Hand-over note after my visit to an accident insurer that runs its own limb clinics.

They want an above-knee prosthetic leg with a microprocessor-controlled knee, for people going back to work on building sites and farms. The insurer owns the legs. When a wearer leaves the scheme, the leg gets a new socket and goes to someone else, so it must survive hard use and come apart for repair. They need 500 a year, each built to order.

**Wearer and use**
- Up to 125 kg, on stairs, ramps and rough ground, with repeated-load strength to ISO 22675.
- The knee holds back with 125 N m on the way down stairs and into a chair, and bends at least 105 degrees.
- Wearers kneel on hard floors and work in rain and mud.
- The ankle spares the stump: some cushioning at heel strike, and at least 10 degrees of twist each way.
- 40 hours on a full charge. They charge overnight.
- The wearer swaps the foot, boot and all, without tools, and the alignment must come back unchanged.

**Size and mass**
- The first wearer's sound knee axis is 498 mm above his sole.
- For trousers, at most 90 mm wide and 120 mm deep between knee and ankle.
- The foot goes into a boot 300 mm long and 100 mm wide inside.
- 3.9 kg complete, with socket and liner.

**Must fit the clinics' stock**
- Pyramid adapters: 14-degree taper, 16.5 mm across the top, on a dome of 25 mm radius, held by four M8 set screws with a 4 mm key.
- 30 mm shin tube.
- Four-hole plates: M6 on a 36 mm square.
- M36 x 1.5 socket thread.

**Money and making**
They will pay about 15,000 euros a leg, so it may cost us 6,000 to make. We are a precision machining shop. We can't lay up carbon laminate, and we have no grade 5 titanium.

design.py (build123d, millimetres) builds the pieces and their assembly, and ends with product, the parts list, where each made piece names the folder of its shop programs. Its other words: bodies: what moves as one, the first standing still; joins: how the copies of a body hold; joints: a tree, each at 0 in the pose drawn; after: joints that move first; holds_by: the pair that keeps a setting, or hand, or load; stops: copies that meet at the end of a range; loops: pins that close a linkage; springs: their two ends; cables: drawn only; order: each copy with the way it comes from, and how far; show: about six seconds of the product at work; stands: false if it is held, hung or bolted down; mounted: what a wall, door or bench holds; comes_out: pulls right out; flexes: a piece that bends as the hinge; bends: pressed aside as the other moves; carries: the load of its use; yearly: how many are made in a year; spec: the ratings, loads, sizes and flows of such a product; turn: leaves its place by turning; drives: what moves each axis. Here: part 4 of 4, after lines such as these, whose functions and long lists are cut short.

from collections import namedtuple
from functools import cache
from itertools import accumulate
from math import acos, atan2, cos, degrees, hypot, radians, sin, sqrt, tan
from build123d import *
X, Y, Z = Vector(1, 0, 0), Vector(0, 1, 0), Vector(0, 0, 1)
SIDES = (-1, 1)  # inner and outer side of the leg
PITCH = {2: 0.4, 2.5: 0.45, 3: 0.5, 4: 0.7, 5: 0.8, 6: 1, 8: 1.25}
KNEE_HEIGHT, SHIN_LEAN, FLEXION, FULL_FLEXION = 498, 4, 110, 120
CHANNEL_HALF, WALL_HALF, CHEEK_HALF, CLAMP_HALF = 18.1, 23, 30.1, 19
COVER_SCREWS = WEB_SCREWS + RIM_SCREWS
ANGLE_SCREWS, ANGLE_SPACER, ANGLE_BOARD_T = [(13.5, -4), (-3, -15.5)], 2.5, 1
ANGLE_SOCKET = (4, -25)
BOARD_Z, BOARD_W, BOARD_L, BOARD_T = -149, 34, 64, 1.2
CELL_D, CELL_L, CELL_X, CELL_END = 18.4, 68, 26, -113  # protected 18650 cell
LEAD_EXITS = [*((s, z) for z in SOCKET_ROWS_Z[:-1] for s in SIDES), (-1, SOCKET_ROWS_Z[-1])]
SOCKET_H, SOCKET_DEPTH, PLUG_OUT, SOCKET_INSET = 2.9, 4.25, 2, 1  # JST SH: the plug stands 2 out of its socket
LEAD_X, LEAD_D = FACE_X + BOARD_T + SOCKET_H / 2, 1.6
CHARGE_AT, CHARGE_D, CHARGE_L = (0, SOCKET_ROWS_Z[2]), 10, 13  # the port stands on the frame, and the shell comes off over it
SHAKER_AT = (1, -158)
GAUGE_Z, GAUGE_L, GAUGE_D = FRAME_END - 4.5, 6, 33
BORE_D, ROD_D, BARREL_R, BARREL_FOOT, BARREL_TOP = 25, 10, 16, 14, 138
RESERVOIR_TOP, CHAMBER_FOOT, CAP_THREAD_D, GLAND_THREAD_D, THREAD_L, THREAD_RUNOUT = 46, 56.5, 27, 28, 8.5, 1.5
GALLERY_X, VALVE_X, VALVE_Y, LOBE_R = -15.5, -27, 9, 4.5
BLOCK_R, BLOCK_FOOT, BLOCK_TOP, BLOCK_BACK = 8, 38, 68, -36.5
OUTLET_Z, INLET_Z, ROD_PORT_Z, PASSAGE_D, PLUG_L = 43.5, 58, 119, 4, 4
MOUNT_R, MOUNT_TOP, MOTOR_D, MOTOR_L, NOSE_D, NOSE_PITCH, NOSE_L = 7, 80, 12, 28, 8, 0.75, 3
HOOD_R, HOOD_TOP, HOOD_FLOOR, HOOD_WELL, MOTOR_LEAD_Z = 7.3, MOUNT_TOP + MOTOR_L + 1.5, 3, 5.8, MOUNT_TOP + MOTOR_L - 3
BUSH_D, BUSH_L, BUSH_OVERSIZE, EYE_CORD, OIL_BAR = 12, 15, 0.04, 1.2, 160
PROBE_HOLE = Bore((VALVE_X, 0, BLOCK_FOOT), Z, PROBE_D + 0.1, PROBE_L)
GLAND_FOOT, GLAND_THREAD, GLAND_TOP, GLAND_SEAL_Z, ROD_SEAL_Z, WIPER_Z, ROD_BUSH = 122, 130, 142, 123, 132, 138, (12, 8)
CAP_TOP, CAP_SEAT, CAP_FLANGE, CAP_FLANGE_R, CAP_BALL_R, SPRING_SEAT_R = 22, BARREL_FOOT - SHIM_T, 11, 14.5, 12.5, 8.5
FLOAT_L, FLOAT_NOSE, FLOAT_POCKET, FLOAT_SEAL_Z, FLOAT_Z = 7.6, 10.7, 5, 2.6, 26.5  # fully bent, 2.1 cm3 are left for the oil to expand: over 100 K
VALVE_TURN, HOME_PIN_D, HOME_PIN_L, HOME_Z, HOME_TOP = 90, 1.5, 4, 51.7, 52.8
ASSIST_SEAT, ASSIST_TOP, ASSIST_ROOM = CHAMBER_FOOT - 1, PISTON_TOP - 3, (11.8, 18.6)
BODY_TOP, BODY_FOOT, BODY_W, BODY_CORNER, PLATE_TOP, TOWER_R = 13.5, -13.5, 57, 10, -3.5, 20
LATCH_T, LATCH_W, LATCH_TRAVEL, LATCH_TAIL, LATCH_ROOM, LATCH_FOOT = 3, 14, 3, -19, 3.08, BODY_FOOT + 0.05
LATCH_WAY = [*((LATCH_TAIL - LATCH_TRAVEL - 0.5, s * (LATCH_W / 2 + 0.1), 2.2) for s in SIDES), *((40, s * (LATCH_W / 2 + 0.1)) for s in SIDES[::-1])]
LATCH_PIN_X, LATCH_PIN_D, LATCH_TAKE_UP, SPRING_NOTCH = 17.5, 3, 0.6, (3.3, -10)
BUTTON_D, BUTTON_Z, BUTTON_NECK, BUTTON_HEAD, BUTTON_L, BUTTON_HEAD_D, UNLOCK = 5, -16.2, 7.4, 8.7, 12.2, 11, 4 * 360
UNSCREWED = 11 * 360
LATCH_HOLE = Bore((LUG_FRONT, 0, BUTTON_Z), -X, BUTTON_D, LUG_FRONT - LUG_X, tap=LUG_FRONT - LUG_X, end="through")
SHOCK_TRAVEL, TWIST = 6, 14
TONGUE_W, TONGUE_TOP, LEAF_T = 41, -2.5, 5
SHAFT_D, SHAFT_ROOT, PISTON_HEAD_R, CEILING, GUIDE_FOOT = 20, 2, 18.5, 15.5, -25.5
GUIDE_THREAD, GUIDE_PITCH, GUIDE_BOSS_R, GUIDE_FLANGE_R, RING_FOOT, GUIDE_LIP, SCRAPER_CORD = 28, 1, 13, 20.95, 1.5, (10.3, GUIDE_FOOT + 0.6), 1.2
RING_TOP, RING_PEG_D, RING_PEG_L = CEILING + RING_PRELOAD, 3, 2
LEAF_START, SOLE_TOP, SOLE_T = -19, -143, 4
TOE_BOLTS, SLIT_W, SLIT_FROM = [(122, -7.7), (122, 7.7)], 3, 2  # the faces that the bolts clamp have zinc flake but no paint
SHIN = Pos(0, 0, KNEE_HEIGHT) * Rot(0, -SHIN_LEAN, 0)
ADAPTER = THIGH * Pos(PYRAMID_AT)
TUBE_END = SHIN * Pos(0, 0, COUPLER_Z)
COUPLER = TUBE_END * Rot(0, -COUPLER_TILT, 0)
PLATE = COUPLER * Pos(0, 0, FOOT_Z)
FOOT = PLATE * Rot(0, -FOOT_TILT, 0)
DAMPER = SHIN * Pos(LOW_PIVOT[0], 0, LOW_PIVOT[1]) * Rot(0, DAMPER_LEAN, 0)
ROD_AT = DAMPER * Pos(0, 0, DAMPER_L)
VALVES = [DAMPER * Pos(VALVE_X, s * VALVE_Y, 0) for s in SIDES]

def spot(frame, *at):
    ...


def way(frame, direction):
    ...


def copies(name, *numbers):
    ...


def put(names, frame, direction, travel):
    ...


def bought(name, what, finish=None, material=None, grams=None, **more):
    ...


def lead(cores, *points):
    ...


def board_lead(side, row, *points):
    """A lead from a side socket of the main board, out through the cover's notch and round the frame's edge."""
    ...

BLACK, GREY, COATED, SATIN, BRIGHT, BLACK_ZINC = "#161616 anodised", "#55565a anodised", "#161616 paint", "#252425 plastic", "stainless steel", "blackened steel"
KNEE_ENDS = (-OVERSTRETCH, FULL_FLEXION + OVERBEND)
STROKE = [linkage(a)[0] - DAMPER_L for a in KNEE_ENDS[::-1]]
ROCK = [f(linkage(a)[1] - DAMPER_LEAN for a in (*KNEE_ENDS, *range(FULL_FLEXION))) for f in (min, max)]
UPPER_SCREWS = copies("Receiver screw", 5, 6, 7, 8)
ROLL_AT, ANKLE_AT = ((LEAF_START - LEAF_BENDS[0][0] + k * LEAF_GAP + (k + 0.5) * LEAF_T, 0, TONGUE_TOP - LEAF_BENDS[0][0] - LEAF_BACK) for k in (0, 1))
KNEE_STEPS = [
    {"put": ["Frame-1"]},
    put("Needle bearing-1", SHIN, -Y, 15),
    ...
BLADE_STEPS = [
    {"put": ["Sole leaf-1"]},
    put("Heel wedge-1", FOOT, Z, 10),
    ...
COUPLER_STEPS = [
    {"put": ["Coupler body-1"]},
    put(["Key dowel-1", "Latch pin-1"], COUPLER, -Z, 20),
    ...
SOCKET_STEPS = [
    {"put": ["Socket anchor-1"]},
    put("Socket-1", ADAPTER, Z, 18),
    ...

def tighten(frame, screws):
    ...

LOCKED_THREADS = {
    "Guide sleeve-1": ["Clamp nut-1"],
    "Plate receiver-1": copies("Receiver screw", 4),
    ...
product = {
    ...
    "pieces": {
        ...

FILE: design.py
        **bought("Liner", "silicone prosthetic liner with two sealing lips, 3 mm, size 28", "#d8d8d4 rubber", "silicone", 305),  # the next size under the limb's girth in cm, 4 cm from its end
        **bought("Air valve", "one-way socket expulsion valve, 16 mm", "white plastic", "PC", 5),
        **bought("Cell", "lithium-ion cell 18650, 3.6 V 3.4 Ah, with protection board, thermistor and lead", "#2f64b0 plastic", "steel", 48),
        **bought("Lead grommet", "slit D-shaped silicone grommet 3.4 x 3.5 x 2.5, for a 1.6 lead", "black rubber", "silicone", 0.03),
        **bought("Vent", "self-adhesive waterproof acoustic vent membrane 8 x 0.3", "white plastic", "PET", 0.02),
        **bought("Board spacer", "nylon spacer 2.2 x 4 x 2.5", "white plastic", "PA6", 0.03),
        **bought("Strain gauge", "full-bridge foil strain gauge, 1 kOhm, potted", "black plastic", "PA6", 1),
        **bought("Oil thermistor", "NTC thermistor probe 3 x 10, 10 kOhm, to 150 C, with lead", BRIGHT, "stainless steel 304", 0.4),
        **bought("Vibration motor", "coin vibration motor 10 x 3, 3 V 0.2 W", "steel", "steel", 1),
        **bought("Charging port", "sealed magnetic charging connector 10 x 13, 2-pin, 5 V 1 A", "black plastic", "PA6", 3),
        **{name: {"bought": f"JST SH socket with plug, {pins}-pin, 1 A", "finish": "white plastic", "material": "PA6", "grams": 0.2} for name, pins in (("Six-pin socket", 6), ("Four-pin socket", 4), ("Three-pin socket", 3), ("Two-pin socket", 2))},
        **bought("Charge socket", "JST GH socket with plug, 2-pin, 1 A", "white plastic", "PA6", 0.2),
    },
    "bodies": {
        "foot": ["Foot shell-1", "Sole leaf-1", "Heel wedge-1"],
        "leaves": ["Outer C-spring-1", "Inner C-spring-1"],
        "ankle": ["Guide sleeve-1", "Sleeve dowel-1", "Scraper-1", *copies("Shock bush", 2), "Clamp nut-1", "Shock housing-1", "Shock ring-1"],
        "coupler": ["Shock piston-1", "Stop pin-1", "Plate receiver-1", *copies("Receiver screw", 4), *copies("Plate screw", 4), "Coupler body-1", "Key dowel-1", "Latch pin-1", "Latch spring-1", "Collar-1"],
        "latch": ["Latch-1"],
        "button": ["Latch button-1"],
        "shin": ["Frame-1", "Coupler plug-1", "Tube receiver-1", "Shin tube-1", *copies("Long receiver screw", 4), *copies("Clamp screw", 2), *copies("Needle bearing", 2), *copies("Sealing disc", 2), "Extension bumper-1", "Flexion bumper-1", "Lower damper pin-1", *copies("Pin clip", 3, 4),
                 "Angle board-1", *copies("Board spacer", 2), *copies("Angle board screw", 2), "Main board-1", *copies("Main board screw", 4), *copies("Six-pin socket", 2), *copies("Four-pin socket", 3), *copies("Two-pin socket", 2), "Charge socket-1", "Three-pin socket-1",
                 "Cell-1", "Cell pad-1", "Strain gauge-1", "Vibration motor-1", "Charging port-1", "Cover gasket-1", "Electronics cover-1", "Vent-1", *copies("Lead grommet", len(LEAD_EXITS)), *copies("Cover screw", len(COVER_SCREWS)),
                 "Inner cheek-1", "Outer cheek-1", *copies("Cheek screw", 4), "Knee shield-1", "Inner shell-1", "Outer shell-1", *copies("Shell screw", 5)],
        "thigh": ["Knee head-1", "Knee pin-1", "Pin screw-1", *copies("Thrust washer", 2), *copies("Pivot seal", 2), "Magnet cup-1", "Magnet-1", "Pyramid shim-1", "Knee pyramid-1", *copies("Lock screw", 2), "Damper pin-1", *copies("Pin clip", 2),
                  "Upper receiver-1", *UPPER_SCREWS, "Socket anchor-1", "Pinch screw-1", "Socket-1", "Socket plug-1", "Liner-1", "Air valve-1"],
        "cylinder": ["Cylinder-1", *copies("Drilling plug", 4), "Check valve-1", "Refill valve-1", "Relief valve-1", "Charging valve-1", "Filling plug-1", *copies("Valve sleeve", 2), *copies("Home pin", 2), *copies("Stem seal", 2), "Motor mount-1", *copies("Gearmotor", 2), "Motor hood-1", *copies("Mount screw", 2),
                     "Gland-1", "Gland seal-1", "Rod seal-1", "Wiper-1", "Rod bush-1", "End cap-1", "Cap shim-1", "Eye bush-2", *copies("Eye seal", 3, 4), "Oil thermistor-1", "Reservoir spring-1", "Assist spring-1", "Helper spring-1"],
        "rod": ["Piston rod-1", "Piston-1", "Bore seal-2", "Guide band-1", "Rod eye-1", "Eye bush-1", *copies("Eye seal", 2)],
        "reservoir": ["Reservoir piston-1", "Bore seal-1"],
        "flexion core": ["Valve core-1", "Valve coupler-1", "Gearmotor shaft-1"],
        "extension core": ["Valve core-2", "Valve coupler-2", "Gearmotor shaft-2"],
    },
    "joins": [
        ["Sole leaf-1", "Foot shell-1", "snap"],
        ["Heel wedge-1", "Sole leaf-1", "glue"],
        *([part, "Guide sleeve-1", "press"] for part in [*copies("Shock bush", 2), "Sleeve dowel-1"]),
        ["Shock housing-1", "Guide sleeve-1", "glue"],
        ["Stop pin-1", "Shock piston-1", "glue"],
        *([pin, "Coupler body-1", "press"] for pin in ("Key dowel-1", "Latch pin-1")),
        ["Collar-1", "Coupler body-1", "glue"],
        ["Shin tube-1", "Tube receiver-1", "glue"],
        ["Frame-1", "Shin tube-1", "clamp"],
        ["Strain gauge-1", "Shin tube-1", "glue"],
        *([bearing, "Frame-1", "press"] for bearing in copies("Needle bearing", 2)),
        *([part, "Frame-1", "glue"] for part in ("Extension bumper-1", "Flexion bumper-1", "Cell pad-1", "Vibration motor-1", "Charging port-1", *copies("Sealing disc", 2))),
        *([grommet, "Electronics cover-1", "press"] for grommet in copies("Lead grommet", len(LEAD_EXITS))),
        ["Vent-1", "Electronics cover-1", "glue"],
        ["Four-pin socket-1", "Angle board-1", "solder"],
        *([socket, "Main board-1", "solder"] for socket in [*copies("Six-pin socket", 2), *copies("Four-pin socket", 2, 3), *copies("Two-pin socket", 2), "Charge socket-1", "Three-pin socket-1"]),
        ["Magnet cup-1", "Knee pin-1", "glue"],
        ["Magnet-1", "Magnet cup-1", "glue"],
        ["Socket anchor-1", "Socket-1", "glue"],
        ["Air valve-1", "Socket-1", "glue"],
        ["Liner-1", "Socket-1", "press"],  # the limb presses the liner in; its lips grip the wall and keep the suction
        *([part, "Cylinder-1", "press"] for part in [*copies("Drilling plug", 4), "Check valve-1", *copies("Valve sleeve", 2)]),
        *([f"Home pin-{n}", f"Valve sleeve-{n}", "press"] for n in (1, 2)),
        ["Oil thermistor-1", "Cylinder-1", "glue"],
        ["Rod bush-1", "Gland-1", "press"],
        ["Eye bush-1", "Rod eye-1", "press"],
        ["Eye bush-2", "End cap-1", "press"],
        *([screw, part, "glue"] for part, screws in LOCKED_THREADS.items() for screw in screws),
    ],
    # The three pyramids tilt 7 degrees each way for alignment. Their set screws fix that once, so they are not listed as joints
    "joints": [
        # The foot has no hinges: its two leaves bend and twist all along
        {"name": "foot roll", "type": "hinge", "on": "foot", "moves": "leaves", "at": spot(FOOT, *ROLL_AT), "axis": way(FOOT, X), "range": [-10, 10], "flexes": "Outer C-spring-1"},
        {"name": "ankle", "type": "hinge", "on": "leaves", "moves": "ankle", "at": spot(FOOT, *ANKLE_AT), "axis": way(FOOT, Y), "range": [-10, 15], "flexes": "Inner C-spring-1"},
        {"name": "shock", "type": "turn-slide", "on": "ankle", "moves": "coupler", "at": spot(FOOT, 0, 0, 0), "axis": way(FOOT, -Z), "range": {"slide": [0, SHOCK_TRAVEL], "turn": [-TWIST, TWIST]}},
        {"name": "lock", "type": "screw", "on": "latch", "moves": "button", "at": spot(COUPLER, *LATCH_HOLE.at), "axis": way(COUPLER, X), "pitch": PITCH[BUTTON_D], "range": [0, UNSCREWED], "comes_out": True},
        {"name": "latch", "type": "slide", "on": "coupler", "moves": "latch", "at": spot(COUPLER, 0, 0, LATCH_FOOT + LATCH_T / 2), "axis": way(COUPLER, -X), "range": [0, LATCH_TRAVEL], "after": {"lock": UNLOCK}},
        {"name": "release", "type": "slide", "on": "coupler", "moves": "shin", "at": spot(COUPLER, 0, 0, 0), "axis": way(COUPLER, Z), "range": [0, 36], "comes_out": True, "after": {"lock": UNLOCK, "latch": LATCH_TRAVEL}},
        # What holds the knee is the oil that the piston's seal shuts in behind the flexion valve, not the seal's friction
        {"name": "knee", "type": "hinge", "on": "shin", "moves": "thigh", "at": spot(SHIN, 0, 0, 0), "axis": [0, -1, 0], "range": [a - FLEXION for a in KNEE_ENDS], "holds_by": ["Bore seal-2", "Cylinder-1"]},
        {"name": "damper pivot", "type": "hinge", "on": "shin", "moves": "cylinder", "at": spot(DAMPER, 0, 0, 0), "axis": [0, 1, 0], "range": ROCK},
        {"name": "damper stroke", "type": "slide", "on": "cylinder", "moves": "rod", "at": spot(DAMPER, 0, 0, GLAND_FOOT), "axis": way(DAMPER, Z), "range": STROKE},
        {"name": "reservoir", "type": "slide", "on": "cylinder", "moves": "reservoir", "at": spot(DAMPER, 0, 0, FLOAT_Z), "axis": way(DAMPER, Z), "range": [CAP_TOP - FLOAT_Z, RESERVOIR_TOP - FLOAT_NOSE - FLOAT_Z], "holds_by": "load"},
        *({"name": f"{name} valve", "type": "hinge", "on": "cylinder", "moves": f"{name} core", "at": spot(valve, 0, 0, INLET_Z), "axis": way(DAMPER, Z), "range": [0, VALVE_TURN]} for name, valve in zip(("flexion", "extension"), VALVES)),
    ],
    "loops": [{"between": ["rod", "thigh"], "at": spot(ROD_AT, 0, 0, 0), "axis": [0, 1, 0]}],
    "stops": [
        *({"joint": "knee", "at": a - FLEXION, "between": ["Knee head-1", "Frame-1"]} for a in KNEE_ENDS),
        *({"joint": f"{name} valve", "at": at, "between": [f"Valve core-{n}", f"Home pin-{n}"]} for n, name in ((1, "flexion"), (2, "extension")) for at in (0, VALVE_TURN)),
        {"joint": "shock.slide", "at": 0, "between": ["Guide sleeve-1", "Stop pin-1"]},
        {"joint": "shock.slide", "at": SHOCK_TRAVEL, "between": ["Guide sleeve-1", "Shock piston-1"]},
        *({"joint": "shock.turn", "at": s * TWIST, "between": ["Guide sleeve-1", "Stop pin-1"]} for s in SIDES),
        {"joint": "lock", "at": 0, "between": ["Latch button-1", "Plate receiver-1"]},
        {"joint": "latch", "at": 0, "between": ["Latch-1", "Coupler plug-1"]},
        {"joint": "latch", "at": LATCH_TRAVEL, "between": ["Latch-1", "Latch pin-1"]},
        {"joint": "release", "at": 0, "between": ["Coupler plug-1", "Coupler body-1"]},
        {"joint": "reservoir", "at": CAP_TOP - FLOAT_Z, "between": ["Reservoir piston-1", "End cap-1"]},
        {"joint": "reservoir", "at": RESERVOIR_TOP - FLOAT_NOSE - FLOAT_Z, "between": ["Reservoir piston-1", "Cylinder-1"]},
    ],
    "bends": [[bumper, "Knee head-1"] for bumper in ("Extension bumper-1", "Flexion bumper-1")],
    "springs": [
        *({"copy": leaf, "from": ["foot", spot(FOOT, TOE_BOLTS[0][0], 0, SOLE_TOP + (k + 0.5) * LEAF_T)], "to": ["ankle", spot(FOOT, -GUIDE_THREAD / 2 - 1, 0, TONGUE_TOP - (k + 0.5) * LEAF_T)]} for k, leaf in enumerate(("Outer C-spring-1", "Inner C-spring-1"))),
        {"copy": "Latch spring-1", "from": ["coupler", spot(COUPLER, LATCH_WAY[0][0], 0, BODY_FOOT + LATCH_ROOM / 2)], "to": ["latch", spot(COUPLER, SPRING_NOTCH[1], 0, BODY_FOOT + LATCH_ROOM / 2)]},
        {"copy": "Reservoir spring-1", "from": ["cylinder", spot(DAMPER, 0, 0, BARREL_FOOT)], "to": ["reservoir", spot(DAMPER, 0, 0, FLOAT_Z + FLOAT_POCKET)]},
        *({"copy": spring, "from": ["cylinder", spot(DAMPER, 0, 0, ASSIST_SEAT)], "to": ["rod", spot(ROD_AT, 0, 0, ASSIST_TOP)]} for spring in ("Assist spring-1", "Helper spring-1")),
        {"copy": "Shock ring-1", "from": ["ankle", spot(FOOT, 0, 0, RING_FOOT - RING_PEG_L)], "to": ["coupler", spot(FOOT, 0, 0, CEILING + RING_PEG_L)]},
    ],

    # The knee is braked, not driven; the motors only set the valves. 125 N m is 136 bar with the knee straight, 98 bar at 40 degrees and
    # 142 bar at 90. Beyond that, where the wearer sits, the lever nears its dead centre, and the relief valve yields at 160 bar: 70 N m at 110 degrees.
    "drives": [{"joint": f"{name} valve", "by": [f"Gearmotor-{n}", f"Gearmotor shaft-{n}"], "rated": 0.03, "peak": 0.07, "speed": 1000} for n, name in ((1, "flexion"), (2, "extension"))],
    # Rails: VBAT, 3.4 to 4.2 V and 0.95 A at most, from the protected cell through a 1 A fuse; +3V3, 0.12 A, from a regulator on the main board;
    # 5 V and 0.3 A from the charging port to the charger, which the processor stops when the cell's thermistor reads too hot or cold.
    # Each gearmotor (0.7 A stalled; they start one at a time) hangs on a DRV8837 bridge and its encoder on two inputs, by a six-core lead.
    # The angle board is on I2C, the strain gauge on the INA333, the vibration motor on a MOSFET. There is no stop button: when the cell runs
    # low, or its fuse, protection or plug lets go, the valves are set to high stance resistance; two supercapacitors keep 0.8 J for that move.
    # The oil thermistor is on an analogue input, by a two-core lead: the processor corrects the valves for thinning oil, warns at 70 C, and
    # from 85 C keeps high stance resistance until the damper has cooled.
    # At each start the valves are run to their shut stops and counted from there. Each lead's plug is drawn as one with its socket
    "cables": [
        *(board_lead(s, 0, ((0, s * 29, -132), Vector(-1, 0, 0.6)), ((-14, s * 30, -112), Vector(-0.2, 0, 1)), ((-20, s * 29, -95), Vector(-0.7, -s * 0.3, 1)), ("cylinder", DAMPER, (VALVE_X, s * 19, MOTOR_LEAD_Z), -s * Y),
                     ("cylinder", DAMPER, (VALVE_X, s * (VALVE_Y + MOTOR_D / 2), MOTOR_LEAD_Z), -s * Y)) for s in SIDES),
        board_lead(1, 1, ((7, 31.3, -138), Z), ((13, 27, -100), Z), ((9, 29, -62), Vector(-0.2, 0.05, 1)), ((ANGLE_SOCKET[0], 31, -42), Z), ((ANGLE_SOCKET[0], CHEEK_HALF + ANGLE_SPACER - SOCKET_H / 2, ANGLE_SOCKET[1] - 2 - PLUG_OUT), Z)),
        board_lead(1, 2, ((CHARGE_AT[0] + CHARGE_D / 2, 28.7, CHARGE_AT[1]), -X)),
        board_lead(-1, 1, ((8, -30.5, -153), -Z), ((7, -30.3, -164), Vector(0, 0.15, -1)), ((6, -26.5, -182), Vector(-0.1, 0.2, -1)), ((0, -23, -215), Vector(-0.1, 0, -1)), ((0, -22, GAUGE_Z + 6), -Z), ((0, -GAUGE_D / 2, GAUGE_Z), Y)),
        board_lead(-1, 3, ((2, -27, -166), -X), ((-18, -27, -168), Vector(-1, 0.1, -0.2)), ((-31, -12, -170), Vector(-0.4, 1, 0)), ("cylinder", DAMPER, (VALVE_X, 0, BLOCK_FOOT - 5), Z), ("cylinder", DAMPER, PROBE_HOLE.at, Z)),
        board_lead(-1, 2, ((SHAKER_AT[0] + 5, -WALL_HALF - 1.6, SHAKER_AT[1]), -X)),
        lead(3, ("shin", SHIN, (LEAD_X, 0, BOARD_Z + BOARD_L / 2 - SOCKET_INSET + PLUG_OUT), Z), ("shin", SHIN, (LEAD_X + 1, 0, CELL_END), Z)),
    ],
    "order": [
        {"put": ["Foot shell-1"]},
        {"group": "blades", "steps": BLADE_STEPS},
        {"put": ["@blades"], "turn": {"at": spot(FOOT, 165, 0, SOLE_TOP), "axis": [0, 1, 0], "angle": 18}, "path": [way(FOOT, Vector(-150, 0, 60)), way(FOOT, Z * 60)]},
        {"group": "coupler", "steps": COUPLER_STEPS},
        put("@coupler", COUPLER, Z, 20),
        *tighten(PLATE, copies("Receiver screw", 4)),
        {"group": "knee", "steps": KNEE_STEPS},
        put("@knee", SHIN, Z, 20),
        *tighten(TUBE_END, copies("Long receiver screw", 4)),
        {"group": "socket", "steps": SOCKET_STEPS},
        put("@socket", ADAPTER, Z, 50),
        *tighten(ADAPTER, UPPER_SCREWS),
    ],
    "show": [
        {"move": {"flexion valve": 70, "knee": -FLEXION}, "seconds": 1.5},
        {"move": {"shock.slide": 4, "shock.turn": 9, "knee": 12 - FLEXION}, "seconds": 0.5},
        {"move": {"shock.slide": 0, "shock.turn": 0, "foot roll": 4}, "seconds": 0.4},
        {"move": {"foot roll": 0, "ankle": 13, "knee": -FLEXION}, "seconds": 0.6},
        {"move": {"ankle": 0, "flexion valve": 0, "knee": 65 - FLEXION}, "seconds": 0.8},
        {"move": {"extension valve": 50, "knee": -FLEXION}, "seconds": 0.7},
        {"move": {"extension valve": 0, "flexion valve": 45, "knee": 0}, "seconds": 1.6},
    ],
    "carries": [{"on": ["Socket-1"], "newtons": 1230}],  # a wearer of 125 kg
    "stands": False,
    "mounted": ["Foot shell-1"],  # nothing is bolted down: the leg hangs on the wearer by its socket, and the foot only rests on the floor
    "spec": {
        "grams": 3900,
        "volts": 3.6,
        "run_hours": 40,
        "loads": [{"in": "Cylinder-1", "bar": OIL_BAR}, {"joint": "knee", "newton_metres": 125}],
        "flows": [{"of": "oil", "bar": OIL_BAR, "in": spot(DAMPER, -10.8, 0, z), "out": spot(DAMPER, -9, 0, RESERVOIR_TOP - 2), "open": {valve: 0}, "shut": {valve: VALVE_TURN}, "bore": 2.5}
                  for valve, z in (("flexion valve", CHAMBER_FOOT + 1.5), ("extension valve", GLAND_FOOT - 2))],
    },
}
